Subject: Linear gantry for handling castings

Hello,

We are a start-up fitting small foundries with automatic finishing cells. We need a linear gantry that lifts castings off a cooling conveyor and sets them into grinding fixtures. Three foundries have agreed to take the first units and want them running this autumn. After that we expect to build 40 a year.

It must carry 50 kg, gripper included, over 2,000 mm lengthwise, 300 mm crosswise and 600 mm vertically, at 1 m/s in the two level directions and 0.5 m/s vertically. It should return to a taught point within 0.5 mm. Our grippers fit an ISO 9409-1-100-6-M8 flange and need 6 bar air and an 8-pole M12 socket beside it. Nothing may stand out of the flange face. At its lowest, the flange must be 1.5 m or less above the floor.

The bay is 6.5 x 1.8 m, with 4 m of clear height. Equipment up to 4.2 m long and 1.1 m high stands between the gantry's legs. Floors fall by up to 20 mm across the bay, and the customers' cranes lift 800 kg. Our control cabinet stands outside the fence and sends power, signals and air.

The halls are full of grit, at 5 to 40 °C. Electrical parts need IP54. Emergency stops follow IEC 60204-1, category 1. If power fails at full speed, the level motions must stop within 150 mm and the load must not drop. Fitters need a way to secure the load before working below it, and must be able to grease the gantry without removing covers.

We assemble in our own hall and buy from contract shops for moulding, casting, forging, presswork, machining, fabrication, printing, coating and electronics, and from the usual component catalogues.

Regards,
Head of Engineering

## Design

**What has to move, and what has to stay open**

The payload is modest, but the equipment below needs a 4.2 m opening. So the travel is short and the frame long. A floor-standing robot would take floor that the conveyor needs. A single overhead beam would carry the ram on one side and twist with every crosswise move. I choose two beams with a bridge between them, so that the ram's weight always falls between two rails.

I estimate 29 kg for the ram, 44 kg for the carriage and 60 kg for the bridge. With the payload, about 185 kg moves lengthwise, 123 kg crosswise and 79 kg vertically.

**A frame that comes apart for an 800 kg crane**

The whole gantry comes to about 1,100 kg, so it can't arrive in one lift. Four columns carry a separate welded top frame, bolted and dowelled at the column heads. Its 12.6 m of tube at 26.4 kg/m weighs 333 kg, and pads and strips bring it to about 420 kg.

Columns stand at 5,200 x 900 mm centres, which leaves 4,760 mm between floor plates. With the carriage at the rear, where the drives overhang, the rear beam takes about (38 + 123 x 0.72) x 9.81 = 1,240 N. A 150 x 6 mm square tube then sags FL³/48EI = 1.5 mm over the full span, or 0.6 mm between the knee braces. A 100 x 6 tube would sag 3.7 times as much. Mild steel S235 welds well and comes from stock.

Each foot stands on four M16 jack screws over a floor plate. The hold-down bolts leave 39 mm for lifting, against the 20 mm fall of the floor.

A welded frame is never straight enough for rails. The top frame is therefore stress relieved, and its pads are faced. Standing on them, it gets both rail seats and the rack seat in one setting. This needs a mill with over 5.5 m of bed, which I expect to be the slowest step to book.

**One drive scheme for three axes**

A ball screw would need 3,000 rpm at 20 mm lead to reach 1 m/s. A 32 mm screw over 2.4 m whips below 1,500 rpm, even with both ends held rigidly. A belt stretches, and on the vertical axis a broken belt drops the load. I use helical rack and pinion on all three axes: module 2, 30 teeth, 200 mm a turn. One pinion and one 90 mm reducer frame keep the spares few.

- **Lengthwise:** a 3.2 N m servo through 10:1 gives 3.2 x 10 x 0.85 / 0.0318 = 850 N, or 4.6 m/s² on 185 kg.
- **Crosswise:** 2.4 N m through 10:1 gives 640 N, or 5.2 m/s² on 123 kg.
- **Vertical:** 3.2 N m through 20:1 gives 1,700 N. Lifting 79 kg at 2 m/s² takes 79 x 11.8 = 930 N.

At 3,000 rpm these ratios give exactly 1, 1 and 0.5 m/s. Peak forces on X and Y are three times the rated ones.

On Z that would be 5,100 N, and friction under the drive plate's four M6 screws (4 x 8 kN x 0.15 = 4.8 kN) wouldn't quite hold it. The plate could shift by 0.3 mm along the rack until the screws bear, and slipping loosens screws that carry the load. The Z servo's peak is therefore capped at 1.5 x 1,700 = 2,550 N. The friction is 1.9 times that, and lifting takes only 930 N. The cap is a setting of the servo drive in the cabinet, so a new drive needs it before the ram moves.

Size 25 rails carry the bridge and size 20 rails the other two axes, with four blocks each. The 2,440 mm X rails cover the stroke, the 260 mm block pitch, the 84 mm block and 30 mm of overrun and buffer squeeze at each end: 2,404 mm in all.

**A ram that stays stiff and stays up**

The ram is a 92 mm aluminium extrusion with a 70 mm bore, light enough to keep the Z drive small and hollow enough for the tool's leads. Fully down, its flange hangs 875 mm below the lower guide blocks. Accelerating 50 kg crosswise at 5.2 m/s² puts 260 N there and bends the ram by about FL³/3EI = 0.2 mm, which springs back at rest.

Steel rack on aluminium moves by 250 x 11.5e-6 x 20 = 0.06 mm between its pins over 20 K. One round dowel locates it and a diamond pin only stops it turning. The Z rack is one 1,000 mm length, because heat would open and close a joint.

Each motor has a 4 N m spring-applied brake. Holding the loaded ram takes 775 x 0.0318 / 20 = 1.2 N m, so the brake has three times that. If the drive itself comes loose, a steel dog on the ram lands on two buffers in the tower. For service, a plunger in the tower enters one of five holes in the ram, 150 mm apart.

**Grit**

Wipers on the guide blocks alone would leave the rack teeth bare. Pleated bellows cover the X and Y tracks and enclose the ram. Brushes fed by two lubricators grease the pinions, and the tower's one also feeds the two upper Z blocks. The other ten blocks have nipples outside the covers.

**Making forty a year, starting this autumn**

Nothing here waits for a casting pattern or a mould, but the ram's section needs an extrusion die. Frame parts are sawn tube and flat bar, and laser-cut plate. Bridge, carriage and tower are flat 6061 plates, milled and screwed together. Trays and brackets are laser-cut and bent with plain square bends. The lead comb and pinion guards are sintered nylon, which needs no tool. Servos, reducers, rails, racks, bellows and chains come from catalogues.

**Leads and air**

Leads from the cabinet climb a rear column, lie in trays behind the rear beam and plug into a junction box. The hose goes to an inlet beside it, so no air enters a box. Three cable chains follow the axes. The X and Y chains bend at 100 mm, eight diameters of the 12.5 mm power cable. The air hose and tool cable go down inside the ram and leave by the tool plate's edge, so the flange face stays clear.

**Assembly and service**

Columns are stood, tied and levelled. The top frame is bolted on and its dowel holes reamed in place, then the braces follow. Rails, racks and bridge come next. The tower is built around the ram and lowered onto the Y blocks as one unit, and the bellows follow. Each drive is built up on the bench, then pushed into mesh by a screw against its slotted plate, to about 0.1 mm of play. The X drive goes on with the bridge, the other two after the bellows. Chains and leads go on last. A drive comes off again once its plugs, adjusting block and four plate screws are out; for Z, the ram lock is set first, or a crane holds the ram if the pin finds no hole.

**Check against the brief**

- **Payload, travel and speed:** met by calculation, 50 kg over 2,000 x 300 x 600 mm at 1, 1 and 0.5 m/s.
- **Return within 0.5 mm:** to be tested. Tooth play and frame sway both count.
- **Flange, air and socket:** met. The lowest flange height is 1,290 mm, where 1,500 mm is allowed.
- **Bay:** met, 5,640 x 1,509 mm over floor plates and X motor, in 6,500 x 1,800 mm.
- **Height:** met, 3,460 mm with the ram up, plus any levelling, under 4,000 mm.
- **Equipment below:** met, with 4,760 mm between floor plates and nothing lower than the flange above it, which stays 190 mm over the equipment's 1,100 mm.
- **Floor fall and crane:** met, 39 mm of lift and about 420 kg.
- **5 to 40 °C:** to be tested. The rack pins only just allow for it. Between the X rails the aluminium bridge grows by 850 x 11.5e-6 x 20 = 0.2 mm more than the steel frame, and the beams have to give that much.
- **IP54:** motors and boxes are rated IP65; the assembled glands and plugs are to be tested. The bellows only keep dust and splashes off the guides.
- **Category 1 stop:** depends on a delayed safety relay in the customer's cabinet, which is outside this design. At peak force, X stops in 1² / (2 x 13.8) = 36 mm. To be tested.
- **Power failure:** the brakes give 4 x 10 / 0.0318 = 1,257 N, so X needs 74 mm plus about 45 mm while they close. That is within 150 mm, to be tested.
- **Load held:** once closed, the Z brake holds three times the load. If power fails at full speed downward, I expect the ram to sink about 50 mm before it stops, to be tested.
- **Load secured:** met, by the ram lock at five heights of the ram. If the Z drive fails between them, the pin finds no hole, so the top plate has two M8 lifting eyes, for a crane to hold the ram while that drive comes off and then lower it to the next hole. Nobody works below the ram until the pin is in. The load acts 9.5 mm from the pin's sleeve and bends its 12 mm of C45 steel with 775 x 9.5 / 170 = 43 N/mm², against a yield of over 300. Ram and payload weigh 79 kg, and each eye takes 140 kg. The slings pass the Z chain on both sides if the hook is at least 3.8 m above the floor.
- **Greasing from outside:** met by the nipples and lubricators.
- **First units this autumn:** open. It depends on the long mill, on the die for the ram's section, on delivery dates for bought parts and on the buffers catching a falling ram. Forty a year then takes nearly one top frame a week from that mill, which still has to be agreed with a shop.

There are three weak spots, of which the first two stay open:

- After a free fall of the ram, its buffers, dog screws and pin must be renewed. I estimate 62 kN on that stop, still to be tested. No gantry ships until one such stop has caught the full 79 kg from the top; if it fails, it needs longer buffers, and the ram grows with them.
- If X or Y hits its buffers at full speed with the ram down, the worst screw at the tower's foot sees an estimated 15 kN. It is an M8 of class 12.9, which yields at 36.6 mm² x 1,080 N/mm² = 39.5 kN. Tightening to 25 N m preloads it by up to 25 / (0.16 x 0.008) = 19.5 kN, so it sees 34.5 kN at most. The 15 kN must be worked out in full before release; above 20 kN, the foot needs more screws.
- The X racks are pinned in numbered places, so a replacement has to be set with a gauge rack.

design.py (build123d, millimetres) builds the pieces and their assembly, and ends with product, the parts list, where each made piece names the folder of its shop programs. Its other words: bodies: what moves as one, the first standing still; joins: how the copies of a body hold; joints: a tree, each at 0 in the pose drawn; couples: gears, screws, belts and cables; cables: drawn only; order: each copy with the way it comes from, and how far; show: about six seconds of the product at work; slings: cloth or cord fast to two bodies; bends: pressed aside as the other moves; yearly: how many are made in a year; spec: the ratings, loads, sizes and flows of such a product; drives: what moves each axis; tools: tool points with their payload. Part 1 of 5:

FILE: design.py
"""Linear gantry workpiece manipulator: a welded four-column frame, a bridge (X), a carriage (Y) and a ram (Z), each on profile rails and driven by servo, planetary reducer, pinion and rack."""
import math
from contextlib import contextmanager
from functools import cache

from build123d import *


# ---------------------------------------------------------------- standards
PITCH = {3: 0.5, 4: 0.7, 5: 0.8, 6: 1, 8: 1.25, 10: 1.5, 12: 1.75, 16: 2}  # ISO metric coarse
CLEAR = {3: 3.4, 4: 4.5, 5: 5.5, 6: 6.6, 8: 9, 10: 11, 12: 13.5, 16: 17.5}
SINK = {4: 8, 5: 10, 6: 11, 8: 15}  # counterbores for ISO 4762
CAP = {3: (5.5, 2.5), 4: (7, 3), 5: (8.5, 4), 6: (10, 5), 8: (13, 6), 10: (16, 8), 12: (18, 10)}  # head, key
NUT = {5: (8, 4.7), 6: (10, 5.2), 10: (16, 8.4), 12: (18, 10.8), 16: (24, 14.8)}  # flats, height
WASHER = {5: (5.3, 10, 1), 6: (6.4, 12, 1.6), 10: (10.5, 20, 2), 12: (13, 24, 2.5), 16: (17, 30, 3)}
LEAD_IN, DOWEL_DEPTH = 0.5, 14
DOWEL_GRIP = 0.02  # a dowel is pressed into one piece, reamed so much under, and slips into the other
DOWEL, LONG_DOWEL, STOP_DOWEL, DOWEL_DRIVEN = (6, 20), (6, 32), (8, 24), 11  # diameter, length
DIAMOND_PLAY, DIAMOND_LAND, DIAMOND_ANGLE = 0.05, {6: 1, 8: 1.6}, 60  # a diamond pin's head: under its hole, width of a land, between its flats

# ---------------------------------------------------------------- frame
TOP, LENGTH = 2000, 5550
SPAN_X, SPAN_Y = 5200, 900  # column centres
TUBE, TUBE_R = 150, 12
TUBE_WALL = 6
STRUT, STRUT_R = 80, 8
STRUT_WALL = 4
FLOOR, FLOOR_T, ANCHOR_PITCH, ANCHOR_D = 440, 20, 380, 22
FOOT, FOOT_T, HOLD_PITCH, JACK_PITCH = 330, 25, 270, 150
FOOT_SCREW, HOLD_TIP = 100, 2
VENT = 20
BEAM_VENTS, VENT_PLUG, VENT_PLUG_HEAD = (220, 710), 25, (36, 6)  # under the front beam: they vent the closed top frame while it is stress relieved
GUSSET_T, GUSSET_NOSE = 15, 10
FOOT_GUSSET, HEAD_GUSSET = (85, 315), (95, 160)
HEAD_L, HEAD_W, HEAD_T = 350, 240, 15
HEAD_BOLTS, HEAD_PITCH, HEAD_ROW = 4, 90, 98
HEAD_DOWEL, HEAD_STOCK = 10, 20  # head plates and beam pads are cut this thick, and faced after welding
END_T = 12  # end plates of braces and ties; the tapped pads under them are as thick
BRACE_ANGLE, BRACE_RISE = 30, 365
BRACE_FOOT, BRACE_FOOT_BOLTS = (150, 140), (100, 110)
BRACE_HEAD, BRACE_HEAD_BOLTS = (240, 140), (180, 110)
TIE_Z, TIE_PLATE, TIE_BOLTS = 1370, (120, 160), (66, 124)

BEAM_Y, BEAM_Z, BEAM_UNDER = SPAN_Y / 2, TOP - TUBE / 2, TOP - TUBE
WIDTH = SPAN_Y + TUBE
FOOT_TOP = FLOOR_T + FOOT_T
COLUMN_TOP = BEAM_UNDER - 2 * HEAD_T
COLUMN_L = COLUMN_TOP - FOOT_TOP
BRACE_Z = BEAM_UNDER - 2 * END_T - BRACE_RISE
BRACE_L = BRACE_RISE / math.sin(math.radians(BRACE_ANGLE))
BRACE_REACH = TUBE / 2 + 2 * END_T + BRACE_L * math.cos(math.radians(BRACE_ANGLE))
TIE_L = SPAN_Y - TUBE - 4 * END_T

# ---------------------------------------------------------------- axes
TRACK_X, TRACK_L = 130, 2670  # middle and length of the covered track
BRIDGE_X = 30  # where the bridge stands
X_STROKE, Z_STROKE = 2000, 600  # X: the covered track, less the bridge and two folded bellows
Y_STROKE = 300
OVERRUN, TRIP = 10, 5  # beyond each end of a stroke to the buffer, and to the limit sensor
SQUEEZE = 20  # rails, racks, chains and bellows leave room for a buffer to give this much

# profile rails (ISO 12090): width, height, screw, counterbore depth; blocks: width, height over the seat, length, hole pitches across and along
RAIL = {25: (23, 22, 6, 9), 20: (20, 17.5, 5, 8.5)}
BLOCK = {25: (48, 40, 84, 35, 35), 20: (44, 30, 77.5, 32, 36)}
RAIL_PITCH, BLOCK_GAP, BLOCK_CAP, BLOCK_TAP = 60, 5, 13, {25: 8, 20: 6}
BLOCK_PORT_H, BLOCK_PORT_M = {25: 31, 20: 23}, 6  # each end cap has a grease thread in its face, and a sealed port on top
EDGE_PIN_H = 4  # a row of pins is the reference edge of the left Y rail; they pass under its blocks
X_RAIL_L, Y_RAIL_L, Z_RAIL_L = 2440, 720, 1020
X_RAIL_Y, X_BLOCK_PITCH = 425, 260
Y_RAIL_X, Y_BLOCK_PITCH = 125, 220
STRIP_L, STRIP_W, STRIP_T, STRIP_H, STRIP_STOCK = 2440, 40, 10, 13, 16  # seat, shoulder, and the bar as welded on

# helical rack and pinion, module 2, 200 mm a turn
MODULE, TEETH, LEAD, PRESSURE, BACKLASH = 2, 30, 200, 20, 0.12
RACK, RACK_L, RACK_PITCH, RACK_HOLE, RACK_SINK, RACK_PINS = 24, 500, 125, 8, 7, 250
X_RACKS = 5  # butted with a gauge rack and screwed down; only then are their pin holes drilled and reamed on into the rack bar
Z_RACK_L = 1000  # one length, as a joint would open and shut with the heat of the aluminium ram
RACK_Y, RACK_BAR_W, RACK_BAR_H, RACK_LEDGE = 475, 25, 30, 6
PINION_R = LEAD / (2 * math.pi)
HELIX = math.acos(MODULE * TEETH / (2 * PINION_R))
MESH = RACK - MODULE + PINION_R  # back of the rack to the pinion's axis

# reducer, 90 frame, from its output flange
GEAR_FRAME, GEAR_FLANGE, GEAR_BODY, GEAR_ADAPTER = 90, 14, 88, 28
GEAR_PILOT, GEAR_PILOT_L, GEAR_BOLTS = 80, 10, 100
SHAFT, SHAFT_END, SHAFT_SHOULDER, SHAFT_TAP = 22, 48, 12, 19
KEY, KEY_L, KEY_DEPTH = 6, 28, 3.5
GEAR_BEARING, GEAR_SEAL, SEAL_LIP = (30, 55, 13), (30, 47, 7), 1  # 6006 on the input; lip seal
# The output shaft runs in two taper roller bearings 32006 X, back to back (C 36 kN, C0 44 kN). The front one takes 2.5 times the tooth force:
# with the helix, 7.5 kN at the Z drive's peak, and 5 kN at its rated force, which it bears for 80,000 h.
OUTPUT_BEARING, OUTPUT_BEARINGS_AT = (30, 55, 17), (-3, 33)
GEAR_ROOM, STAGE_L, RING, PLANET_PIN, PLANET_W, CARRIER_T = 50, 28, 63, 8, 15, 7
HUB_L, COLLAR, COLLAR_L, CLAMP_OFF = 42, 44, 18, 14.5
KEY_HOLE, KEY_PLUG, KEY_PLUG_HEAD = 10, (11.5, 6), (14, 1.5)  # the way to the clamp screw, and its plug
PINION_FACE, PINION_END, PINION_HUB = 24, 60, 40
END_WASHER, END_WASHER_T, END_WASHER_AT = 32, 6, 49
RACK_SEAT = 62  # output flange to the rack's seat
STAGES = {"X": (10,), "Y": (10,), "Z": (4, 5)}  # from the output back

# servo, 80 flange
MOTOR, MOTOR_FLANGE, MOTOR_PILOT, MOTOR_BOLTS, MOTOR_SHAFT, MOTOR_SHAFT_L = 80, 10, 70, 90, 19, 35
MOTOR_BEARING, MOTOR_WALL, WINDING, ROTOR, ENCODER_CAP = (20, 42, 12), 14, 12, 40, 30  # 6004
STACK = {"X": 70, "Y": 50, "Z": 70}
BRAKE_L, BRAKE_TORQUE = 30, 4  # N m, in each motor; ram and payload ask 1.2, and X and Y get 1250 N at the rack
TORQUE = {"X": 3.2, "Y": 2.4, "Z": 3.2}  # N m at 3000 rpm
PEAK = {"X": 3, "Y": 3, "Z": 1.5}  # times that; Z is capped in its servo drive, so that friction holds its drive plate
RPM, EFFICIENCY = 3000, 0.85
POWER_PLUG, ENCODER_PLUG = (23, 13), (17, 8)  # thread, cable bore: neither fits the other's socket
SOCKET_H, SOCKET_OFF, PLUG_AXIS, PLUG_L = 10, 13, 22, 32

# drive plates and mesh adjusters
DRIVE_L, DRIVE_W, DRIVE_T, DRIVE_BOLTS, DRIVE_SLIDE = 124, 92, 12, (106, 60), 5
PINION_HOLE = 78
ADJUSTER_L, ADJUSTER_W, ADJUSTER_GAP, ADJUSTER_BOLTS, ADJUSTER_SCREW = 44, 15, 3, 28, 30

# ---------------------------------------------------------------- bridge
BRIDGE_L, PLATE_T, CHEEK_T, SKIRT_GAP = 380, 20, 15, 4
WINDOW, WINDOW_R = (200, 560), 12
RIB_L, RIB_T, RIB_H, RIB_BOLTS, RIB_PITCH = 730, 25, 110, 7, 112
CROSS_T, CROSS_BOLTS, CROSS_END_BOLTS = 20, (-95, -45, 45, 95), (-38, -58)  # cross ribs, in line with the X buffers
NIPPLE_PITCH, FRONT_NIPPLE_Z = 16, 2014
CHEEK_BOLTS, CHEEK_DOWELS = (-170, -100, -30, 40, 178), (-135, 5)
X_DRIVE_X, X_DRIVE_TOP = 120, 66  # the X drive on the rear cheek, and the cheek's top above its axis
NOTCH_L, NOTCH_Y = 84, 468  # room for the X pinion
HOOD_W, HOOD_H, HOOD_FOOT, HOOD_BOLTS = 42, 48, 18, 70
GUARD_WALL, GUARD_FOOT_T = 2.5, 3
BAR_L, BAR_T, BAR_BOLTS, BAR_FRAME_Z = 340, 15, 200, 32  # end bars of the Y bellows
Y_STOP_L, Y_STOP_W, Y_STOP_H, Y_STOP_BOLTS, Y_STOP_PINS, Y_BUFFER_PITCH = 170, 30, 30, (-70, 0, 70), 44, 90
Y_RACK_X, Y_RACK_Y = 149, 100
LUG_W, LUG_H, LUG_T, LUG_GUSSET, X_BUFFER_Y, X_BUFFER_Z = 56, 52, 15, (28, 100), 340, 1962
# The buffers stop an axis unbraked, at top speed with its payload (polyurethane of 20 MPa). X: 100 J into two, 13 mm at 8 kN each.
# Y: 70 J into two, 14 mm at 5 kN each. Z has two going down, and one going up. The limit sensors only report an overrun and call the stop.
X_BUFFER, Y_BUFFER, SMALL_BUFFER = (40, 40, 8, 12), (30, 40, 8, 12), (25, 30, 6, 10)  # diameter, length, stud, stud length

BRIDGE_Z = TOP + STRIP_T + BLOCK[25][1]
BRIDGE_W = WIDTH - 2 * CHEEK_T
DECK = BRIDGE_Z + PLATE_T
CHEEK_DROP = BRIDGE_Z - TOP - SKIRT_GAP
RIB_X = (BRIDGE_L - RIB_T) / 2
X_AXIS_Z = TOP + STRIP_T + MESH

# ---------------------------------------------------------------- carriage and tower
CARRIAGE_FRONT, CARRIAGE_BACK, CARRIAGE_RIGHT = -145, 175, 228
EAR_X, EAR_Y, Y_DRIVE_Y, RAM_HOLE = 285, 48, 125, 146
GUARD_L, GUARD_W, GUARD_H, GUARD_Y, GUARD_BOLT, GUARD_BOLTS = 54, 114, 33, 109, 64, 70  # under the Y pinion and its brush
SKIRT_OUT, SKIRT_PLAY, LEFT_SKIRT_BOLTS, RIGHT_SKIRT_BOLTS = 32, 2, (-110, 140), (-120, 0)  # close the gap under the carriage's sides
TOWER, TOWER_H, TOWER_T = 180, 316, 15
TOWER_BACK_T = 20
TOWER_BOLTS, TOWER_PITCH, TOWER_FIRST, TOWER_DOWEL, TOWER_FOOT_BOLTS = 4, 94, 14, 170, 90
TOWER_FOOT_DOWELS, BLOCK_SINK = 40, 8.5
TOWER_FOOT_M, TOWER_FOOT_TAP = 8, 21  # these screws hold the tower when X or Y hits its buffers with the ram down
SIDE_COVER, SIDE_COVER_Z = (50, 144), 154
FRONT_COVER, FRONT_COVER_Z = (36, 100), 100
COVER_STRIP, COVER_STRIP_X = (20, 270), 52
GAUGE_HOLE = 14  # under the strip, to set each Z sensor with a feeler gauge
COVER_T, COVER_LAP, COVER_BOLT = 2, (6, 16), 7  # how far a cover laps its window, and its screws from its ends
GREASE_PORT = (-36, 217)
Z_BLOCK_END = 45  # block centres from the tower's ends
Z_DRIVE_X, Z_DRIVE_Z = 10, 48
DOG_L, DOG_W, DOG_H, DOG_BOLTS, DOG_X = 60, 25, 25, 30, 15
DROP_DOG_W, DROP_DOG_ROWS, Z_BUFFER_PITCH = 44, 22, 44  # the ram's upper dog, and the two buffers under it
STOP_L, STOP_W, STOP_H, STOP_BOLTS, STOP_Z, Z_BUFFER_Y = 70, 27, 44, (26, 22), 190, -60.5
# service lock: a plunger in the tower enters one of a row of holes in the ram, before the Z drive is taken off or anyone works under the ram
LOCK_THREAD, LOCK_L, LOCK_PIN, LOCK_STROKE, LOCK_KNOB = 20, 40, 12, 15, (28, 20)
LOCK_AT, LOCK_HOLES, LOCK_HOLE, LOCK_DEPTH = (-31, 103), 5, 13, 12

CARRIAGE_Z = DECK + BLOCK[20][1]
TOWER_Z = CARRIAGE_Z + PLATE_T
TOWER_TOP = TOWER_Z + TOWER_H
TOWER_IN = TOWER / 2 - TOWER_T
TOWER_BACK = TOWER_IN + TOWER_BACK_T
CARRIAGE_MID = (CARRIAGE_FRONT + CARRIAGE_BACK) / 2
Y_DRIVE_X = Y_RACK_X + MESH
Y_STOP_GAP = Y_STROKE / 2 + OVERRUN + Y_BUFFER[1]
BAR_H = TOWER_Z - DECK

# ---------------------------------------------------------------- ram
RAM_FOOT, RAM_TOP = 1320, 2530
RAM, RAM_BORE, RAM_CORNER, RAM_SEAT, RAM_R = 92, 70, 14, 1, 2  # aluminium section
RAM_BOLTS, RAM_DOWELS, Z_RAIL_MID, Z_RACK_FROM = 72, 80, 660, 54
CAP_PLATE, CAP_PLATE_R, TOP_T, TOOL_T = 200, 6, 12, 30
EYE, EYE_L, EYE_RING, EYE_PITCH = 8, 13, (36, 20, 8), 124  # lifting eyes on the top plate: thread and its length; ring's outside, hole and thickness
TOOL_CIRCLE, TOOL_BOLTS, TOOL_RECESS, TOOL_RECESS_H, TOOL_DOWEL = 100, 6, 63, 6, 8  # ISO 9409-1-100-6-M8
TOOL_PORT, TOOL_PORT_PITCH, TOOL_PORT_Z, TOOL_PORT_L, TOOL_POCKET, TOOL_POCKET_H = 16, 32, 18, 20, 56, 20  # air and signals leave by the plate's right edge
RAM_L = RAM_TOP - RAM_FOOT
RAM_FACE = RAM / 2 - RAM_SEAT
Z_RACK_X = Z_DRIVE_X - MESH
DOG_REACH = STOP_H / 2 + SMALL_BUFFER[1] + OVERRUN + DOG_W / 2
DOG_Z = TOWER_Z + STOP_Z - DOG_REACH - Z_STROKE
DROP_DOG_L, DROP_DOG_Z = DOG_L + 2 * DOG_X, TOWER_Z + STOP_Z + DOG_REACH + (DROP_DOG_W - DOG_W) / 2

# ---------------------------------------------------------------- bellows
# A fold of 0.25 fabric with its 0.5 stiffener shuts to 2.5 and opens to twice its depth less 8. From one squeezed buffer to the other,
# an X bellows goes from 106 to 2166 (it can do 98 to 2184), and a Y bellows from 54 to 414 (53 to 420).
CLOTH = 0.5  # fabric and stiffeners, drawn as one wall
FOLD_SHUT, FRAME_T, CLIP_T, CLIP_TAB = 2.5, 4, 2, 15
X_BELLOWS_W, X_PLEATS, X_PLEAT = 170, 39, 32
Y_PLEATS, Y_PLEAT = 21, 14
Z_BELLOWS, LOWER_PLEATS, LOWER_PLEAT = 190, 31, 18
UPPER_PLEATS, UPPER_PLEAT = 23, 20
X_TAB, Y_TAB = 70, 220
X_CLIP_BOLTS, Y_CLIP_BOLTS, X_FRAME_BOLTS, Y_FRAME_BOLTS, Z_FRAME_BOLTS = 50, 180, 80, 90, 170
HANGER_L, HANGER_BOLTS, COLLAR_TAB, COLLAR_BOLTS = 236, (120, 216), 16, 80
END_PLATE_FOOT, END_PLATE_BOLT = 36, 24
X_BELLOWS_H = DECK - TOP - SKIRT_GAP
Y_BELLOWS_H = BAR_H - CLIP_T
Y_BELLOWS_L = math.ceil(Y_PLEATS * FOLD_SHUT + 1) + SQUEEZE + OVERRUN + Y_STROKE / 2
Y_GAP = Y_BELLOWS_L + FRAME_T + CLIP_T

# ---------------------------------------------------------------- cable chains: width, height, link pitch, bend radius
CHAIN = {"X": (118, 35, 56, 100), "Y": (90, 35, 46, 100), "Z": (50, 30, 42, 75)}
CHAIN_WALL, RUNG, END_LINK, END_CHEEK, LANE = 1.5, 22, 50, 9, 14  # side plates and rungs as thin shells
PIVOT, END_PIVOT, PIVOT_BARB = 6, 9, 0.8
POWER_D, ENCODER_D, TRUNK_D, TOOL_D, SENSOR_D = 12.5, 7, 8, 6, 4  # the X and Y chains bend the power cables at 8 diameters
OVER, RISE_X, CROSS = 15, -48, 120  # height of the leads over the carriage plate; where they rise, and cross the Z reducer
COMB_X, COMB_T, COMB_H, COMB_END, COMB_THROAT = -120, 10, 21, 10, 0.8  # holds them there; a throat is that share of its lead
COMB_FOOT, COMB_BOLTS = (20, 50), 34
SHEET, TRAY_T, BRACKET_T = 3, 2, 5  # each bent at a radius of one thickness
SHEET_CORNER = 3
X_CHAIN_Y, X_CHAIN_END, X_CHAIN_SPARE = 665, -380, 40
Y_CHAIN_X, Y_CHAIN_LOOP, Y_CHAIN_FIXED, Y_CHAIN_END = -252, -110, 100, -15
Z_CHAIN_Y, Z_CHAIN_TOP, Z_CHAIN_END = 65, 3160, 2654
Z_CHAIN_FIXED = 2420
POST_FOOT, POST_BOLTS, POST_BOLT = 44, 40, 30
ARM_T, ARM_LIFT, ARM_IN, ARM_FRONT, ARM_LEFT, ARM_BOLTS = 8, 8, -90, 436, -315, ((-165, 448), (-165, 490), (-100, 448), (-100, 490))  # outrigger of the X chain
Y_ARM_T, Y_ARM_W, Y_ARM_IN, Y_ARM_BOLTS = 5, 60, -150, ((-168, -7), (-168, 27))
X_TRAY_FROM, X_TRAY_TO, X_TRAY_W, TRAY_H = -1330, 340, 176, 25
TRAY_BRACKETS, TRAY_BRACKET_W, TRAY_BRACKET_H = (-1250, -650, -100, 280), 100, 80
SUPPLY_TRAYS, SUPPLY_L, SUPPLY_SPAN, SUPPLY_TIES, SUPPLY_TIE_PITCH = 2, 1100, 700, 3, 250  # for the cabinet's leads, up to the right rear column
SUPPLY_MIDS = [X_TRAY_TO + (k + 0.5) * SUPPLY_L for k in range(SUPPLY_TRAYS)]
SUPPLY_BRACKETS = tuple(x + s * SUPPLY_SPAN / 2 for x in SUPPLY_MIDS for s in (-1, 1))
LEAD_CLAMP, LEAD_BORES = (90, 30, 24), ((-15, 17), (4, 15), (19, 8))  # on that column; place and bore for power, signals and air
TRAY_BRACKET_BOLTS, TRAY_BRACKET_BOLT, TRAY_BOLTS = 60, 65, 140
Y_TRAY_FROM, Y_TRAY_TO, Y_TRAY_W, Y_TRAY_H, Y_TRAY_BOLTS, Y_TRAY_BOLT_Z = -290, 180, 124, 108, (-260, -95, 70), 94

X_UPPER = DECK + ARM_LIFT + ARM_T + CHAIN["X"][1] / 2
X_LOWER = X_UPPER - 2 * CHAIN["X"][3]
X_TRAY_Z = X_LOWER - CHAIN["X"][1] / 2 - TRAY_T
X_LOOP = TRACK_X + X_CHAIN_END - X_STROKE / 4 - X_CHAIN_SPARE + (BRIDGE_X - TRACK_X) / 2
Y_UPPER = TOWER_Z - CHAIN["Y"][1] / 2
Y_LOWER = Y_UPPER - 2 * CHAIN["Y"][3]
Y_TRAY_Z = Y_LOWER - CHAIN["Y"][1] / 2 - TRAY_T
Z_LOOP = Z_CHAIN_TOP - CHAIN["Z"][3] - CHAIN["Z"][1] / 2
Z_DOWN_Y, Z_UP_Y = Z_CHAIN_Y - CHAIN["Z"][3], Z_CHAIN_Y + CHAIN["Z"][3]
POST_Y = Z_DOWN_Y - CHAIN["Z"][1] / 2
POST_H = Z_CHAIN_END - RAM_TOP - TOP_T
SPACER_T = Z_UP_Y - CHAIN["Z"][1] / 2 - TOWER_BACK
LINK_BOLTS = {axis: CHAIN[axis][0] + END_CHEEK - CHAIN_WALL for axis in CHAIN}
LINK_W = {axis: CHAIN[axis][0] + 2 * END_CHEEK for axis in CHAIN}

# ---------------------------------------------------------------- sensors, boxes and lubricator
SENSOR, SENSOR_L, SENSOR_GAP, SENSOR_OUT, SENSOR_NUT = 12, 70, 3, 22, 6
FLAG_W, FLAG_H, FLAG_OUT, FLAG_BOLTS, FLAG_BOLT = 40, 40, 32, 20, 30
X_FLAG_X, X_FLAG_Z, X_HOME, Y_FLAG_Z = -65, 2011, 60, 2062
HOLDER_W, HOLDER_H, HOLDER_OUT, HOLDER_BOLTS, HOLDER_BOLT, HOLDER_Z = 50, 46, 40, 32, 36, 1980
LEAD_CLIPS, LEAD_Z, LEAD_CLIP_BOLT, LEAD_CLIP_T = (-450, 420, 780), 1910, 16, 4  # hold the X sensors' leads along the beam
Y_SENSORS = (-85, -50, 30)  # home, front end, rear end
Z_SENSORS, Z_SENSOR_Y = (75, *(STOP_Z + s * (DOG_REACH - DOG_W / 2 - TRIP) for s in (-1, 1))), -58.5  # home, upper end, lower end
X_SENSORS = tuple(TRACK_X + X_FLAG_X + u for u in (-X_STROKE / 2 - TRIP - FLAG_W / 2, -X_STROKE / 2 - TRIP - FLAG_W / 2 + X_HOME,
                                                   X_STROKE / 2 + TRIP + FLAG_W / 2))
Y_FLAGS = (Y_SENSORS[1] - Y_STROKE / 2 - TRIP - FLAG_W / 2, Y_SENSORS[2] + Y_STROKE / 2 + TRIP + FLAG_W / 2)
BOX_WALL, BOX_R, BOX_POST = 4, 7, 7
BASE_BOX, BASE_BOX_X, BASE_BOX_BOLTS = (220, 160, 100), 100, (150, 110)
GLAND_PITCH, CHAIN_GLAND_PITCH, GLAND_ROWS, SENSOR_GLAND_Z = 28, 32, (25, 65), 55
EARTH_X, LUG_RING, LUG_REACH, LUG_BARREL = 180, 12, 20, 6
BASE_SOCKET, SOCKET_DEPTH, BASE_SOCKETS = 32, 16, ((-42, 40), (42, 62))
AIR_BRACKET_AT, AIR_BRACKET_W, AIR_BRACKET_H, AIR_BRACKET_FOOT, AIR_BRACKET_BOLTS, AIR_INLET_H = (380, 732), 32, 46, 60, (28, 48), 30
AIR_D, AIR_THREAD, AIR_DEPTH, PUSH_IN, GREASE_D, GREASE_THREAD = 8, 16, 20, 12, 4, 8
TERMINALS, TERMINALS_X, TERMINAL_BOLTS = (40, 112, 42), -20, 128
SENSOR_BOX, SENSOR_BOX_AT, SENSOR_BOX_BOLTS = (120, 150, 52), (28, 205), 120
SENSOR_ROWS, TRUNK_GLAND, TOOL_GLAND, SIDE_GLAND_H = (19, 40), -46, -12, 30
BOARD, BOARD_T, BOARD_BOLTS, BOARD_LIFT, BOARD_UP = (96, 96), 1.6, 86, 6, 5
GREASER, GREASER_L, GREASER_AT, GREASER_BOLTS = 40, 80, (58, 258), 96
X_GREASER_AT, BLOCK_PORT = (-10, 470), (68, 175)
NIPPLE_THREAD_L, FITTING_L, FITTING_GRIP = 5, 14, 10
BRUSH_M, BRUSH_OUT, BRUSH_NUT, BRUSH_OFF = 10, 12, 5, 58  # a brush's stem, and how far that of Y or Z stands from its pinion's axis
BRISTLES, BRUSH_BITE = (8, 20, 12), 2
EARTH_Z = X_TRAY_Z + TRAY_T + SENSOR_GLAND_Z

# ================================================================ features
UP, DOWN, LEFT, RIGHT, FRONT, BACK = (0, 0, 1), (0, 0, -1), (-1, 0, 0), (1, 0, 0), (0, -1, 0), (0, 1, 0)
STANDING, HANGING = (Align.CENTER, Align.CENTER, Align.MIN), (Align.CENTER, Align.CENTER, Align.MAX)
BOTH = (-1, 1)


def row(count, pitch, middle=0):
    return [middle + (i - (count - 1) / 2) * pitch for i in range(count)]


def grid(xs, ys, zs):
    xs, ys, zs = (v if isinstance(v, (list, tuple)) else [v] for v in (xs, ys, zs))
    return [(x, y, z) for x in xs for y in ys for z in zs]


def pair(pitch, middle=0):
    return row(2, pitch, middle)


def on_circle(d, count, z, first=0):
    return [(d / 2 * math.cos(a), d / 2 * math.sin(a), z) for a in (math.radians(first + 360 * i / count) for i in range(count))]


def place(origin, z=UP, x=None):
    return Plane(origin=origin, z_dir=z, x_dir=x or (BACK if z[0] else RIGHT)).location


def facing(points, way):
    return [place(p, way) for p in points]


def block(x, y, z, mode=Mode.ADD):
    """A box between the limits x, y and z."""
    with Locations([(sum(x) / 2, sum(y) / 2, sum(z) / 2)]):
        Box(abs(x[1] - x[0]), abs(y[1] - y[0]), abs(z[1] - z[0]), mode=mode)


def disc(d, z0, z1, mode=Mode.ADD):
    with Locations((0, 0, min(z0, z1))):
        Cylinder(d / 2, abs(z1 - z0), align=STANDING, mode=mode)


def boss(points, way, d, height):
    with Locations(*facing(points, way)):
        Cylinder(d / 2, height, align=STANDING)


def drilled(points, way, d, depth):
    """Holes in the face that looks that way."""
    with Locations(*facing(points, way)):
        Cylinder(d / 2, depth, align=HANGING, mode=Mode.SUBTRACT)


def lead_in(points, way, d):
    with Locations(*facing(points, way)):
        Cone(d / 2 - LEAD_IN, d / 2 + LEAD_IN, 2 * LEAD_IN, align=HANGING, mode=Mode.SUBTRACT)


def blind_tapped(points, way, m, depth):
    drilled(points, way, m, depth)
    drilled(points, way, round(m - PITCH[m], 1), depth + 3 * PITCH[m])


def counterbored(points, way, m, through, depth=None):
    drilled(points, way, CLEAR[m], through)
    drilled(points, way, SINK[m], depth or m + 0.5)


def reamed(points, way, d, depth):
    drilled(points, way, d, depth)
    lead_in(points, way, d)


def dowel_seats(points, way, d, depth):
    reamed(points, way, d - DOWEL_GRIP, depth)


def window(plane, size, r, depth):
    with BuildSketch(plane) as cut:
        RectangleRounded(*size, r)
    extrude(cut.sketch, amount=-depth, mode=Mode.SUBTRACT)


def tube(size, wall, r, plane, length):
    with BuildSketch(plane) as section:
        RectangleRounded(size, size, r)
        RectangleRounded(size - 2 * wall, size - 2 * wall, r - wall, mode=Mode.SUBTRACT)
    extrude(section.sketch, amount=length)


def folded(corners, t, plane, width):
    """Sheet of thickness t, left of the line through the corners, with square bends at an inside radius of t and round corners."""
    corners = [Vector(c) for c in corners]
    ways = [(b - a).normalized() for a, b in zip(corners, corners[1:])]
    lefts = [Vector(-w.Y, w.X) * t for w in ways]
    other = [c + d for c, d in zip(corners, [lefts[0], *(a + b for a, b in zip(lefts, lefts[1:])), lefts[-1]])]
    with BuildSketch(plane) as section:
        with BuildLine():
            Polyline(*corners, *other[::-1], close=True)
        make_face()
        for k, (a, b) in enumerate(zip(ways, ways[1:]), 1):
            outer, inner = (corners[k], other[k]) if a.cross(b).Z > 0 else (other[k], corners[k])
            fillet(section.vertices().sort_by_distance(inner)[0], t)
            fillet(section.vertices().sort_by_distance(outer)[0], 2 * t)
    extrude(section.sketch, amount=width / 2, both=True)
    tips = [plane.from_local_coords((corners[k] + other[k]) / 2 + Vector(0, 0, z)) for k in (0, -1) for z in pair(width)]
    fillet([min(edges(), key=lambda e: (e.center() - tip).length) for tip in tips], SHEET_CORNER)


def rail_holes(length, middle=0):
    return row(round(length / RAIL_PITCH), RAIL_PITCH, middle)


def rack_holes(length, middle=0):
    return row(length // RACK_PITCH, RACK_PITCH, middle)


def rack_pins(count, middle=0):
    return [u for each in row(count, RACK_L, middle) for u in pair(RACK_PINS, each)]


def top_port(size):
    """From a guide block's middle to the grease port on top of an end cap."""
    return (BLOCK[size][2] - BLOCK_CAP) / 2


def block_holes(size, across, along):
    """The screws of guide blocks: their places across the rails, and along them."""
    return [u for a in across for u in pair(BLOCK[size][3], a)], [v for a in along for v in pair(BLOCK[size][4], a)]


# ================================================================ frame: laser-cut plate and sawn tube, MIG welded, painted white
# After welding, the top frame is straightened to 2 mm and stress relieved at 600 C. Its pads are then faced, and standing on them it gets both
# rail seats and the rack's seat in one setting. The columns' heads are faced to one length.
HOLD_HOLES, JACK_HOLES = (pair(HOLD_PITCH), pair(HOLD_PITCH)), (pair(HOLD_PITCH), pair(JACK_PITCH))
HEAD_HOLES = row(HEAD_BOLTS, HEAD_PITCH)
HEAD_DOWELS = [(s * HEAD_PITCH, s * HEAD_ROW) for s in BOTH]


@cache
def make_floor_plate():
    with BuildPart() as p:
        Box(FLOOR, FLOOR, FLOOR_T, align=STANDING)
        fillet(p.edges().filter_by(Axis.Z), 5)
        drilled(grid(pair(ANCHOR_PITCH), pair(ANCHOR_PITCH), FLOOR_T), UP, ANCHOR_D, FLOOR_T)
        drilled(grid(*HOLD_HOLES, FLOOR_T), UP, 16, FLOOR_T)
    return p.part


@cache
def make_foot_plate():
    with BuildPart() as p:
        Box(FOOT, FOOT, FOOT_T, align=STANDING)
        fillet(p.edges().filter_by(Axis.Z), 5)
        drilled(grid(*HOLD_HOLES, FOOT_T), UP, CLEAR[16], FOOT_T)
        drilled(grid(*JACK_HOLES, FOOT_T), UP, 16, FOOT_T)
    return p.part


def gusset(out, along):
    """A triangle with blunt tips, its corner sniped to clear the column's weld."""
    with BuildPart() as p:
        with BuildSketch():
            Polygon((GUSSET_NOSE, 0), (out, 0), (out, GUSSET_NOSE), (GUSSET_NOSE, along), (0, along), (0, GUSSET_NOSE), align=None)
        extrude(amount=GUSSET_T)
    return p.part


@cache
def make_foot_gusset():
    return gusset(*FOOT_GUSSET)


@cache
def make_head_gusset():
    return gusset(*HEAD_GUSSET)


@cache
def make_column():
    """Its outer face has four threads at the tie's height; those of the right rear one take the clamps for the cabinet's leads."""
    with BuildPart() as p:
        tube(TUBE, TUBE_WALL, TUBE_R, Plane.XY, COLUMN_L)
        drilled(grid(pair(TIE_BOLTS[0]), -TUBE / 2, pair(TIE_BOLTS[1], TIE_Z - FOOT_TOP)), FRONT, 10, TUBE_WALL)
    return p.part


@cache
def make_head_plate():
    with BuildPart() as p:
        Box(HEAD_L, HEAD_W, HEAD_T, align=STANDING)
        fillet(p.edges().filter_by(Axis.Z), 5)
        drilled(grid(HEAD_HOLES, pair(2 * HEAD_ROW), HEAD_T), UP, CLEAR[12], HEAD_T)
        reamed([(*at, 0) for at in HEAD_DOWELS], DOWN, HEAD_DOWEL, HEAD_T)
        drilled([(0, 0, HEAD_T)], UP, VENT, HEAD_T)
    return p.part


@cache
def make_beam_pad():
    """The outer row takes nuts; the inner row lies partly under the end beam, and is tapped."""
    with BuildPart() as p:
        Box(HEAD_L, HEAD_W, HEAD_T, align=STANDING)
        fillet(p.edges().filter_by(Axis.Z), 5)
        drilled(grid(HEAD_HOLES, -HEAD_ROW, HEAD_T), UP, CLEAR[12], HEAD_T)
        drilled(grid(HEAD_HOLES, HEAD_ROW, HEAD_T), UP, 12, HEAD_T)
        dowel_seats([(*at, 0) for at in HEAD_DOWELS], DOWN, HEAD_DOWEL, HEAD_T)
    return p.part


def mitred_beam(length, outer):
    tube(TUBE, TUBE_WALL, TUBE_R, Plane.YZ.offset(-length / 2), length)
    with BuildSketch() as plan:
        Polygon(*[(s * (length / 2 - TUBE / 2 + v), outer * v) for s, v in ((-1, TUBE), (-1, -TUBE), (1, -TUBE), (1, TUBE))][::outer], align=None)
    extrude(plan.sketch, amount=TUBE, both=True, mode=Mode.INTERSECT)


def long_beam(outer):
    mitred_beam(LENGTH, outer)
    drilled(grid(pair(TRACK_L - 2 * SHEET + 2 * END_PLATE_BOLT, TRACK_X), pair(X_FRAME_BOLTS), TUBE / 2), UP, 6, TUBE_WALL)


@cache
def make_front_beam():
    with BuildPart() as p:
        long_beam(-1)
        drilled(grid(BEAM_VENTS, 0, -TUBE / 2), DOWN, VENT_PLUG, TUBE_WALL)
    return p.part


@cache
def make_rear_beam():
    with BuildPart() as p:
        long_beam(1)
        drilled(grid([u for x in TRAY_BRACKETS + SUPPLY_BRACKETS for u in pair(TRAY_BRACKET_BOLTS, x)], TUBE / 2,
                     X_TRAY_Z - BRACKET_T + TRAY_BRACKET_BOLT - BEAM_Z), BACK, 6, TUBE_WALL)
        drilled(grid(LEAD_CLIPS, TUBE / 2, LEAD_Z - LEAD_CLIP_BOLT - BEAM_Z), BACK, 5, TUBE_WALL)
        drilled(grid([u for x in X_SENSORS for u in pair(HOLDER_BOLTS, x)], TUBE / 2, HOLDER_Z - HOLDER_BOLT - BEAM_Z), BACK, 5, TUBE_WALL)
        drilled([(EARTH_X, TUBE / 2, EARTH_Z - BEAM_Z)], BACK, 6, TUBE_WALL)  # earth stud, masked from paint
    return p.part


@cache
def make_end_beam():
    with BuildPart() as p:
        mitred_beam(WIDTH, 1)
    return p.part


@cache
def make_brace():
    slope = math.tan(math.radians(BRACE_ANGLE))
    with BuildPart() as p:
        tube(STRUT, STRUT_WALL, STRUT_R, Plane.YZ.offset(-2 * STRUT), BRACE_L + 4 * STRUT)
        with BuildSketch(Plane.XZ):
            Polygon((-STRUT * slope, -STRUT), (BRACE_L + STRUT / slope, -STRUT), (BRACE_L - STRUT / slope, STRUT), (STRUT * slope, STRUT), align=None)
        extrude(amount=STRUT, both=True, mode=Mode.INTERSECT)
    return p.part


@cache
def make_tie():
    with BuildPart() as p:
        tube(STRUT, STRUT_WALL, STRUT_R, Plane.YZ.offset(-TIE_L / 2), TIE_L)
    return p.part


def strut_plate(size, bolts, pad=False):
    """An end plate, or the tapped pad under it. The pads are tacked in the erected frame, screwed to their braces and ties."""
    with BuildPart() as p:
        Box(*size, END_T, align=STANDING)
        fillet(p.edges().filter_by(Axis.Z), 5)
        drilled(grid(pair(bolts[0]), pair(bolts[1]), END_T), UP, 10 if pad else CLEAR[10], END_T)
        if not pad:
            drilled([(0, 0, END_T)], UP, VENT, END_T)
    return p.part


@cache
def make_brace_foot():
    return strut_plate(BRACE_FOOT, BRACE_FOOT_BOLTS)


@cache
def make_brace_head():
    return strut_plate(BRACE_HEAD, BRACE_HEAD_BOLTS)


@cache
def make_tie_plate():
    return strut_plate(TIE_PLATE, TIE_BOLTS)


@cache
def make_brace_foot_pad():
    return strut_plate(BRACE_FOOT, BRACE_FOOT_BOLTS, pad=True)


@cache
def make_brace_head_pad():
    return strut_plate(BRACE_HEAD, BRACE_HEAD_BOLTS, pad=True)


@cache
def make_tie_pad():
    return strut_plate(TIE_PLATE, TIE_BOLTS, pad=True)


@cache
def make_rail_strip():
    """Milled after welding: a seat, and a shoulder that the rail is pushed against."""
    with BuildPart() as p:
        Box(STRIP_L, STRIP_W, STRIP_H, align=STANDING)
        block(pair(STRIP_L), (-STRIP_W / 2, RAIL[25][0] / 2), (STRIP_T, STRIP_H), Mode.SUBTRACT)
        drilled(grid(rail_holes(X_RAIL_L), 0, STRIP_T), UP, 6, STRIP_T)
    return p.part


@cache
def make_rack_bar():
    """Milled after welding: an upright seat, and a ledge that sets the rack's height."""
    with BuildPart() as p:
        block(pair(STRIP_L), (RACK_LEDGE - RACK_BAR_W, RACK_LEDGE), (0, RACK_BAR_H))
        block(pair(STRIP_L), (0, RACK_LEDGE), (STRIP_T, RACK_BAR_H), Mode.SUBTRACT)
        drilled(grid(rack_holes(X_RACKS * RACK_L), 0, STRIP_T + RACK_HOLE), BACK, 6, RACK_BAR_W - RACK_LEDGE)
        dowel_seats(grid(rack_pins(X_RACKS), 0, STRIP_T + RACK_HOLE), BACK, 6, RACK_BAR_W - RACK_LEDGE)
    return p.part


LUG_ROOT = BEAM_Y - TUBE / 2 - X_BUFFER_Y


@cache
def make_lug_gusset():
    """Spreads a buffer's blow along the beam's wall."""
    return gusset(*LUG_GUSSET)


@cache
def make_stop_lug():
    with BuildPart() as p:
        block((LUG_ROOT - LUG_W, LUG_ROOT), pair(LUG_H), (0, LUG_T))
        fillet(p.edges().filter_by(Axis.Z).group_by(Axis.X)[0], 10)
        drilled([(0, 0, LUG_T)], UP, X_BUFFER[2], LUG_T)
    return p.part


# ================================================================ sheet metal: laser, press brake, powder
X_FRAME_Z = SKIRT_GAP + X_BELLOWS_H / 2


@cache
def make_end_plate():
    with BuildPart() as p:
        folded([(0, DECK - TOP), (0, 0), (END_PLATE_FOOT, 0)], SHEET, Plane.XZ, TUBE)
        drilled(grid(END_PLATE_BOLT, pair(X_FRAME_BOLTS), SHEET), UP, CLEAR[6], SHEET)
        drilled(grid(SHEET, pair(X_FRAME_BOLTS), X_FRAME_Z), RIGHT, CLEAR[4], SHEET)
    return p.part


TRAY_REACH = X_CHAIN_Y - WIDTH / 2


@cache
def make_tray_bracket():
    with BuildPart() as p:
        folded([(0, TRAY_BRACKET_H), (0, 0), (TRAY_REACH + X_TRAY_W / 2, 0)], BRACKET_T, Plane.XZ, TRAY_BRACKET_W)
        drilled(grid(pair(TRAY_BOLTS, TRAY_REACH), 0, BRACKET_T), UP, 5, BRACKET_T)
        drilled(grid(BRACKET_T, pair(TRAY_BRACKET_BOLTS), TRAY_BRACKET_BOLT), RIGHT, CLEAR[6], BRACKET_T)
    return p.part


X_TRAY_MID, Y_TRAY_MID = (X_TRAY_FROM + X_TRAY_TO) / 2, (Y_TRAY_FROM + Y_TRAY_TO) / 2
X_FIXED = TRACK_X + X_CHAIN_END


def beam_tray(length, middle, brackets):
    folded([(-X_TRAY_W / 2, TRAY_H), (-X_TRAY_W / 2, 0), (X_TRAY_W / 2, 0), (X_TRAY_W / 2, TRAY_H)], TRAY_T, Plane.YZ, length)
    drilled(grid([x - middle for x in brackets], pair(TRAY_BOLTS), TRAY_T), UP, CLEAR[5], TRAY_T)


@cache
def make_supply_tray():
    """Two lengths carry the cabinet's leads and hose from the column to the base box, behind the rear beam; they are tied to the floor."""
    with BuildPart() as p:
        beam_tray(SUPPLY_L, 0, pair(SUPPLY_SPAN))
        drilled(grid(row(SUPPLY_TIES, SUPPLY_TIE_PITCH), row(4, GLAND_PITCH), TRAY_T), UP, 9, TRAY_T)
        drilled(grid([AIR_BRACKET_AT[0] + u - SUPPLY_MIDS[0] for u in AIR_BRACKET_BOLTS], AIR_BRACKET_AT[1] - X_CHAIN_Y, TRAY_T), UP, CLEAR[5], TRAY_T)
    return p.part


@cache
def make_air_bracket():
    """Holds the air inlet in the open, outside the base box."""
    with BuildPart() as p:
        folded([(0, AIR_BRACKET_H), (0, 0), (AIR_BRACKET_FOOT, 0)], BRACKET_T, Plane.XZ, AIR_BRACKET_W)
        drilled(grid(AIR_BRACKET_BOLTS, 0, BRACKET_T), UP, 5, BRACKET_T)
        drilled([(BRACKET_T, 0, AIR_INLET_H)], RIGHT, AIR_THREAD, BRACKET_T)
    return p.part


@cache
def make_x_tray():
    with BuildPart() as p:
        beam_tray(X_TRAY_TO - X_TRAY_FROM, X_TRAY_MID, TRAY_BRACKETS)
        drilled(grid(X_FIXED + END_LINK / 2 - X_TRAY_MID, pair(LINK_BOLTS["X"]), TRAY_T), UP, CLEAR[5], TRAY_T)
        drilled(grid(pair(BASE_BOX_BOLTS[0], BASE_BOX_X - X_TRAY_MID), pair(BASE_BOX_BOLTS[1]), TRAY_T), UP, CLEAR[5], TRAY_T)
    return p.part


@cache
def make_y_tray():
    """Its tall wall is screwed to the left rib."""
    with BuildPart() as p:
        folded([(0, Y_TRAY_H), (0, 0), (Y_TRAY_W, 0), (Y_TRAY_W, TRAY_H)], TRAY_T, Plane.XZ, Y_TRAY_TO - Y_TRAY_FROM)
        drilled(grid(TRAY_T, [Y_TRAY_MID - y for y in Y_TRAY_BOLTS], Y_TRAY_BOLT_Z), RIGHT, CLEAR[5], TRAY_T)
        drilled(grid(pair(LINK_BOLTS["Y"], -Y_CHAIN_X - BRIDGE_L / 2), Y_TRAY_MID - Y_CHAIN_FIXED - END_LINK / 2, TRAY_T), UP, CLEAR[5], TRAY_T)
    return p.part


@cache
def make_sensor_holder():
    with BuildPart() as p:
        folded([(0, HOLDER_H), (0, 0), (HOLDER_OUT, 0)], SHEET, Plane.XZ, HOLDER_W)
        drilled([(SENSOR_OUT, 0, SHEET)], UP, SENSOR + 0.5, SHEET)
        drilled(grid(SHEET, pair(HOLDER_BOLTS), HOLDER_BOLT), RIGHT, CLEAR[5], SHEET)
    return p.part


@cache
def make_flag():
    with BuildPart() as p:
        folded([(0, FLAG_H), (0, 0), (FLAG_OUT, 0)], SHEET, Plane.XZ, FLAG_W)
        drilled(grid(SHEET, pair(FLAG_BOLTS), FLAG_BOLT), RIGHT, CLEAR[5], SHEET)
    return p.part


@cache
def make_chain_post():
    with BuildPart() as p:
        folded([(0, POST_H), (0, 0), (POST_FOOT, 0)], BRACKET_T, Plane.XZ, LINK_W["Z"] + 8)
        drilled(grid(POST_BOLT, pair(POST_BOLTS), BRACKET_T), UP, CLEAR[6], BRACKET_T)
        drilled(grid(BRACKET_T, pair(LINK_BOLTS["Z"]), POST_H - END_LINK / 2), RIGHT, CLEAR[5], BRACKET_T)
    return p.part


def window_cover(size):
    """Closes an inspection window of the tower."""
    with BuildPart() as p:
        with BuildSketch():
            RectangleRounded(*size, SHEET_CORNER)
        extrude(amount=COVER_T)
        drilled(grid(0, pair(size[1] - 2 * COVER_BOLT), COVER_T), UP, CLEAR[4], COVER_T)
    return p.part


@cache
def make_side_cover():
    return window_cover(SIDE_COVER)


@cache
def make_front_cover():
    return window_cover(FRONT_COVER)


@cache
def make_cover_strip():
    return window_cover(COVER_STRIP)


GUARD_X, SKIRT_END = BRIDGE_L / 2 + SKIRT_PLAY, GUARD_Y - GUARD_W / 2 - 1
SKIRT_MID, SKIRT_HOLE = (CARRIAGE_FRONT + SKIRT_END) / 2, SENSOR_OUT - SKIRT_PLAY

@cache
def make_right_skirt():
    """Hangs past the bridge's edge, from the carriage's front to the Y guard; the Y sensors pass through its flange."""
    with BuildPart() as p:
        folded([(0, GUARD_H), (0, 0), (SKIRT_OUT, 0)], TRAY_T, Plane.XZ, SKIRT_END - CARRIAGE_FRONT)
        for ys, d in ((Y_SENSORS, SENSOR + 2), (RIGHT_SKIRT_BOLTS, CLEAR[4])):
            drilled(grid(SKIRT_HOLE, [SKIRT_MID - y for y in ys], TRAY_T), UP, d, TRAY_T)
    return p.part


@cache
def make_left_skirt():
    with BuildPart() as p:
        block((CARRIAGE_FRONT, CARRIAGE_BACK), (SKIRT_PLAY - BAR_H, 0), (0, COVER_T))
        fillet(p.edges().filter_by(Axis.Z), SHEET_CORNER)
        drilled(grid(LEFT_SKIRT_BOLTS, -PLATE_T / 2, COVER_T), UP, CLEAR[4], COVER_T)
    return p.part


ARM_BACK = X_CHAIN_Y + LINK_W["X"] / 2 + 8


@cache
def make_outrigger():
    """Holds the moving end of the X chain, and carries its cables over the bellows."""
    near, left = 2 * X_CHAIN_Y - ARM_BACK, X_CHAIN_END - 5
    with BuildPart() as p:
        with BuildSketch() as plan:
            Polygon((ARM_IN, ARM_FRONT), (ARM_IN, ARM_BACK), (left, ARM_BACK), (left, near), (ARM_LEFT, near), (ARM_LEFT, ARM_FRONT), align=None)
            fillet(plan.vertices(), 10)
        extrude(amount=ARM_T)
        drilled([(*at, ARM_T) for at in ARM_BOLTS], UP, CLEAR[6], ARM_T)
        drilled(grid(X_CHAIN_END + END_LINK / 2, pair(LINK_BOLTS["X"], X_CHAIN_Y), ARM_T), UP, 5, ARM_T)
        drilled(grid(pair(LINK_BOLTS["Y"], Y_CHAIN_X), (ARM_FRONT + 30, near - 70), ARM_T), UP, 9, ARM_T)  # for cable ties
    return p.part


@cache
def make_outrigger_pad():
    (x0, y0), (x1, y1) = ARM_BOLTS[0], ARM_BOLTS[-1]
    with BuildPart() as p:
        block((x0 - 9.5, x1 + 9.5), (y0 - 12, y1 + 12), (0, ARM_LIFT))
        fillet(p.edges().filter_by(Axis.Z), 5)
        drilled([(*at, ARM_LIFT) for at in ARM_BOLTS], UP, CLEAR[6], ARM_LIFT)
    return p.part


@cache
def make_chain_arm():
    """Holds the moving end of the Y chain."""
    with BuildPart() as p:
        block((Y_CHAIN_X - LINK_W["Y"] / 2 - 5, Y_ARM_IN), pair(Y_ARM_W, Y_CHAIN_END + END_LINK / 2), (0, Y_ARM_T))
        fillet(p.edges().filter_by(Axis.Z), 5)
        drilled([(*at, Y_ARM_T) for at in Y_ARM_BOLTS], UP, CLEAR[6], Y_ARM_T)
        drilled(grid(pair(LINK_BOLTS["Y"], Y_CHAIN_X), Y_CHAIN_END + END_LINK / 2, Y_ARM_T), UP, CLEAR[5], Y_ARM_T)
    return p.part


# ================================================================ guards and lead comb, of sintered nylon
HOOD_Y, HOOD_BOLT = BRIDGE_W / 2 - HOOD_W - 1, HOOD_FOOT - 7
TEETH_MID = PINION_END - PINION_FACE / 2 - DRIVE_T  # from the face that a drive plate lies on
HOOD_BRUSH = (WIDTH / 2 - TEETH_MID - HOOD_Y, 0, HOOD_H)


def cup(length, width, height):
    """Open underneath and toward +x."""
    with BuildSketch(Plane.YZ) as section:
        with Locations((0, height / 2)):
            Rectangle(width, height)
        fillet(section.vertices().group_by(Axis.Y)[-1], 2 * GUARD_WALL)
    extrude(section.sketch, amount=length)
    with BuildSketch(Plane.YZ.offset(GUARD_WALL)) as room:
        with Locations((0, (height - GUARD_WALL) / 2)):
            Rectangle(width - 2 * GUARD_WALL, height - GUARD_WALL)
        fillet(room.vertices().group_by(Axis.Y)[-1], GUARD_WALL)
    extrude(room.sketch, amount=length, mode=Mode.SUBTRACT)


def guard(length, width, height, bolt, bolts):
    cup(length, width, height)
    block((-HOOD_FOOT, 0), pair(width), (0, GUARD_FOOT_T))
    fillet(edges().filter_by(Axis.Z).group_by(Axis.X)[0], 5)
    drilled(grid(-bolt, pair(bolts), GUARD_FOOT_T), UP, CLEAR[4], GUARD_FOOT_T)


@cache
def make_pinion_hood():
    """Covers the X pinion where it rises through the bridge plate; the rear cheek closes its open end. Its roof holds the grease brush."""
    with BuildPart() as p:
        guard(HOOD_W, NOTCH_L + 2 * GUARD_WALL, HOOD_H, HOOD_BOLT, HOOD_BOLTS)
        drilled([HOOD_BRUSH], UP, CLEAR[BRUSH_M], GUARD_WALL)
    return p.part


@cache
def make_y_guard():
    """Covers the Y pinion where it stands out over the bridge's edge."""
    with BuildPart() as p:
        guard(GUARD_L, GUARD_W, GUARD_H, GUARD_BOLT - GUARD_L, GUARD_BOLTS)
    return p.part


def onto(lane):
    """The y at which a lead from that lane of the Y chain crosses the carriage plate."""
    return Z_UP_Y - 10 + LANE * (5 - lane)


COMB_LEADS = (POWER_D, ENCODER_D, POWER_D, ENCODER_D, TRUNK_D, AIR_D)
COMB_Y = (onto(len(COMB_LEADS) - 1) - COMB_END, onto(0) + COMB_END)
COMB_HOLES = (COMB_X - COMB_T, pair(COMB_BOLTS, COMB_Y[0] + COMB_FOOT[1] / 2))


@cache
def make_lead_comb():
    """The leads of the Y chain are pressed into its seats. It reaches past the carriage's edge, and keeps those of the Z motor off the Y bellows."""
    face = COMB_X + COMB_T / 2
    with BuildPart() as p:
        with BuildSketch(Plane.YZ.offset(face)) as side:
            with Locations((sum(COMB_Y) / 2, (GUARD_FOOT_T + COMB_H) / 2)):
                Rectangle(COMB_Y[1] - COMB_Y[0], COMB_H - GUARD_FOOT_T)
            for lane, d in enumerate(COMB_LEADS):
                with Locations((onto(lane), OVER)):
                    Circle(d / 2, mode=Mode.SUBTRACT)
                    Rectangle(COMB_THROAT * d, COMB_H, align=(Align.CENTER, Align.MIN), mode=Mode.SUBTRACT)
            chamfer(side.vertices().group_by(Axis.Y)[-1], LEAD_IN)
        extrude(amount=-COMB_T)
        block((face - COMB_FOOT[0], face), (COMB_Y[0], COMB_Y[0] + COMB_FOOT[1]), (0, GUARD_FOOT_T))
        drilled(grid(*COMB_HOLES, GUARD_FOOT_T), UP, CLEAR[4], GUARD_FOOT_T)
    return p.part


# ================================================================ bridge: milled aluminium
X_BLOCK_Y, X_BLOCK_X = block_holes(25, pair(2 * X_RAIL_Y), pair(X_BLOCK_PITCH))
RIB_HOLES = row(RIB_BOLTS, RIB_PITCH)
BARS_Y = (CARRIAGE_FRONT - Y_GAP - BAR_T / 2, CARRIAGE_BACK + Y_GAP + BAR_T / 2)
CLIP_BOLT = CLIP_TAB / 2
X_CLIP_HOLES = (pair(BRIDGE_L - 2 * CLIP_BOLT), [v for y in pair(SPAN_Y) for v in pair(X_CLIP_BOLTS, y)])
HOOD_HOLES = (pair(HOOD_BOLTS, X_DRIVE_X), HOOD_Y - HOOD_BOLT)
CROSS_L, CROSS_Y = BRIDGE_L - 2 * RIB_T, pair(2 * X_BUFFER_Y)
Y_STOPS = (CARRIAGE_FRONT - Y_STOP_GAP - Y_STOP_W / 2, CARRIAGE_BACK + Y_STOP_GAP + Y_STOP_W / 2)
# Reamed in one setting, these pins square Y to X: the rear X blocks are pushed against two, the left Y rail against the row.
X_BLOCK_PINS = grid(pair(X_BLOCK_PITCH), X_RAIL_Y - (BLOCK[25][0] + DOWEL[0]) / 2, PLATE_T)
Y_RAIL_PINS = grid(-Y_RAIL_X - (RAIL[20][0] + DOWEL[0]) / 2, row(round(Y_RAIL_L / RAIL_PITCH / 2), 2 * RAIL_PITCH, CARRIAGE_MID), PLATE_T)
X_PORT_Z = TOP + STRIP_T + BLOCK_PORT_H[25]
NIPPLES_Z = {-1: FRONT_NIPPLE_Z - BRIDGE_Z, 1: X_PORT_Z - BRIDGE_Z}  # in the front and the rear cheek; behind, the tubes pass over the rack


@cache
def make_bridge_plate():
    with BuildPart() as p:
        Box(BRIDGE_L, BRIDGE_W, PLATE_T, align=STANDING)
        window(Plane.XY.offset(PLATE_T), WINDOW, WINDOW_R, PLATE_T)
        window(Plane((X_DRIVE_X, BRIDGE_W / 2, PLATE_T)), (NOTCH_L, BRIDGE_W - 2 * NOTCH_Y), WINDOW_R, PLATE_T)
        counterbored(grid(X_BLOCK_X, X_BLOCK_Y, PLATE_T), UP, 6, PLATE_T)
        counterbored(grid(pair(2 * RIB_X), RIB_HOLES, PLATE_T) + grid(CROSS_BOLTS, CROSS_Y, PLATE_T), UP, 8, PLATE_T)
        blind_tapped(grid(pair(2 * Y_RAIL_X), rail_holes(Y_RAIL_L, CARRIAGE_MID), PLATE_T), UP, 5, 13)
        blind_tapped(grid(Y_RACK_X + RACK_HOLE, rack_holes(RACK_L, Y_RACK_Y), PLATE_T), UP, 6, 14.5)
        dowel_seats(X_BLOCK_PINS + Y_RAIL_PINS + grid(Y_RACK_X + RACK_HOLE, rack_pins(1, Y_RACK_Y), PLATE_T), UP, DOWEL[0], PLATE_T)
        drilled(grid(Y_STOP_BOLTS, Y_STOPS, PLATE_T), UP, 8, PLATE_T)
        dowel_seats(grid(pair(Y_STOP_PINS), Y_STOPS, PLATE_T), UP, STOP_DOWEL[0], DOWEL_DEPTH)
        blind_tapped(grid(pair(GREASER_BOLTS, X_GREASER_AT[0]), X_GREASER_AT[1], PLATE_T), UP, 5, 13)
        blind_tapped(grid(pair(BAR_BOLTS), BARS_Y, PLATE_T) + [(*at, PLATE_T) for at in ARM_BOLTS], UP, 6, 14.5)
        blind_tapped(grid(*X_CLIP_HOLES, PLATE_T) + grid(*HOOD_HOLES, PLATE_T), UP, 4, 10)
        for s in BOTH:
            blind_tapped(grid(CHEEK_BOLTS, s * BRIDGE_W / 2, PLATE_T / 2), (0, s, 0), 6, 13)
        dowel_seats(grid(CHEEK_DOWELS, BRIDGE_W / 2, PLATE_T / 2), BACK, 6, DOWEL_DEPTH)
    return p.part


def rib(s):
    Box(RIB_T, RIB_L, RIB_H, align=HANGING)
    blind_tapped(grid(0, RIB_HOLES, 0), UP, 8, 21)
    counterbored(grid(s * RIB_T / 2, CROSS_Y, CROSS_END_BOLTS), (s, 0, 0), 8, RIB_T)


@cache
def make_cross_rib():
    """Stands between the ribs behind an X buffer's spot, and takes the blow edge on, so that it doesn't prise them off the plate."""
    with BuildPart() as p:
        Box(CROSS_L, CROSS_T, RIB_H, align=HANGING)
        blind_tapped(grid(CROSS_BOLTS, 0, 0), UP, 8, 21)
        for s in BOTH:
            blind_tapped(grid(s * CROSS_L / 2, 0, CROSS_END_BOLTS), (s, 0, 0), 8, 17)
    return p.part


@cache
def make_left_rib():
    with BuildPart() as p:
        rib(-1)
        blind_tapped(grid(-RIB_T / 2, Y_TRAY_BOLTS, Y_TRAY_Z + Y_TRAY_BOLT_Z - BRIDGE_Z), LEFT, 5, 12)
    return p.part


@cache
def make_right_rib():
    with BuildPart() as p:
        rib(1)
        blind_tapped(grid(RIB_T / 2, [v for y in Y_FLAGS for v in pair(FLAG_BOLTS, y)], Y_FLAG_Z - FLAG_BOLT - BRIDGE_Z), RIGHT, 5, 11)
    return p.part
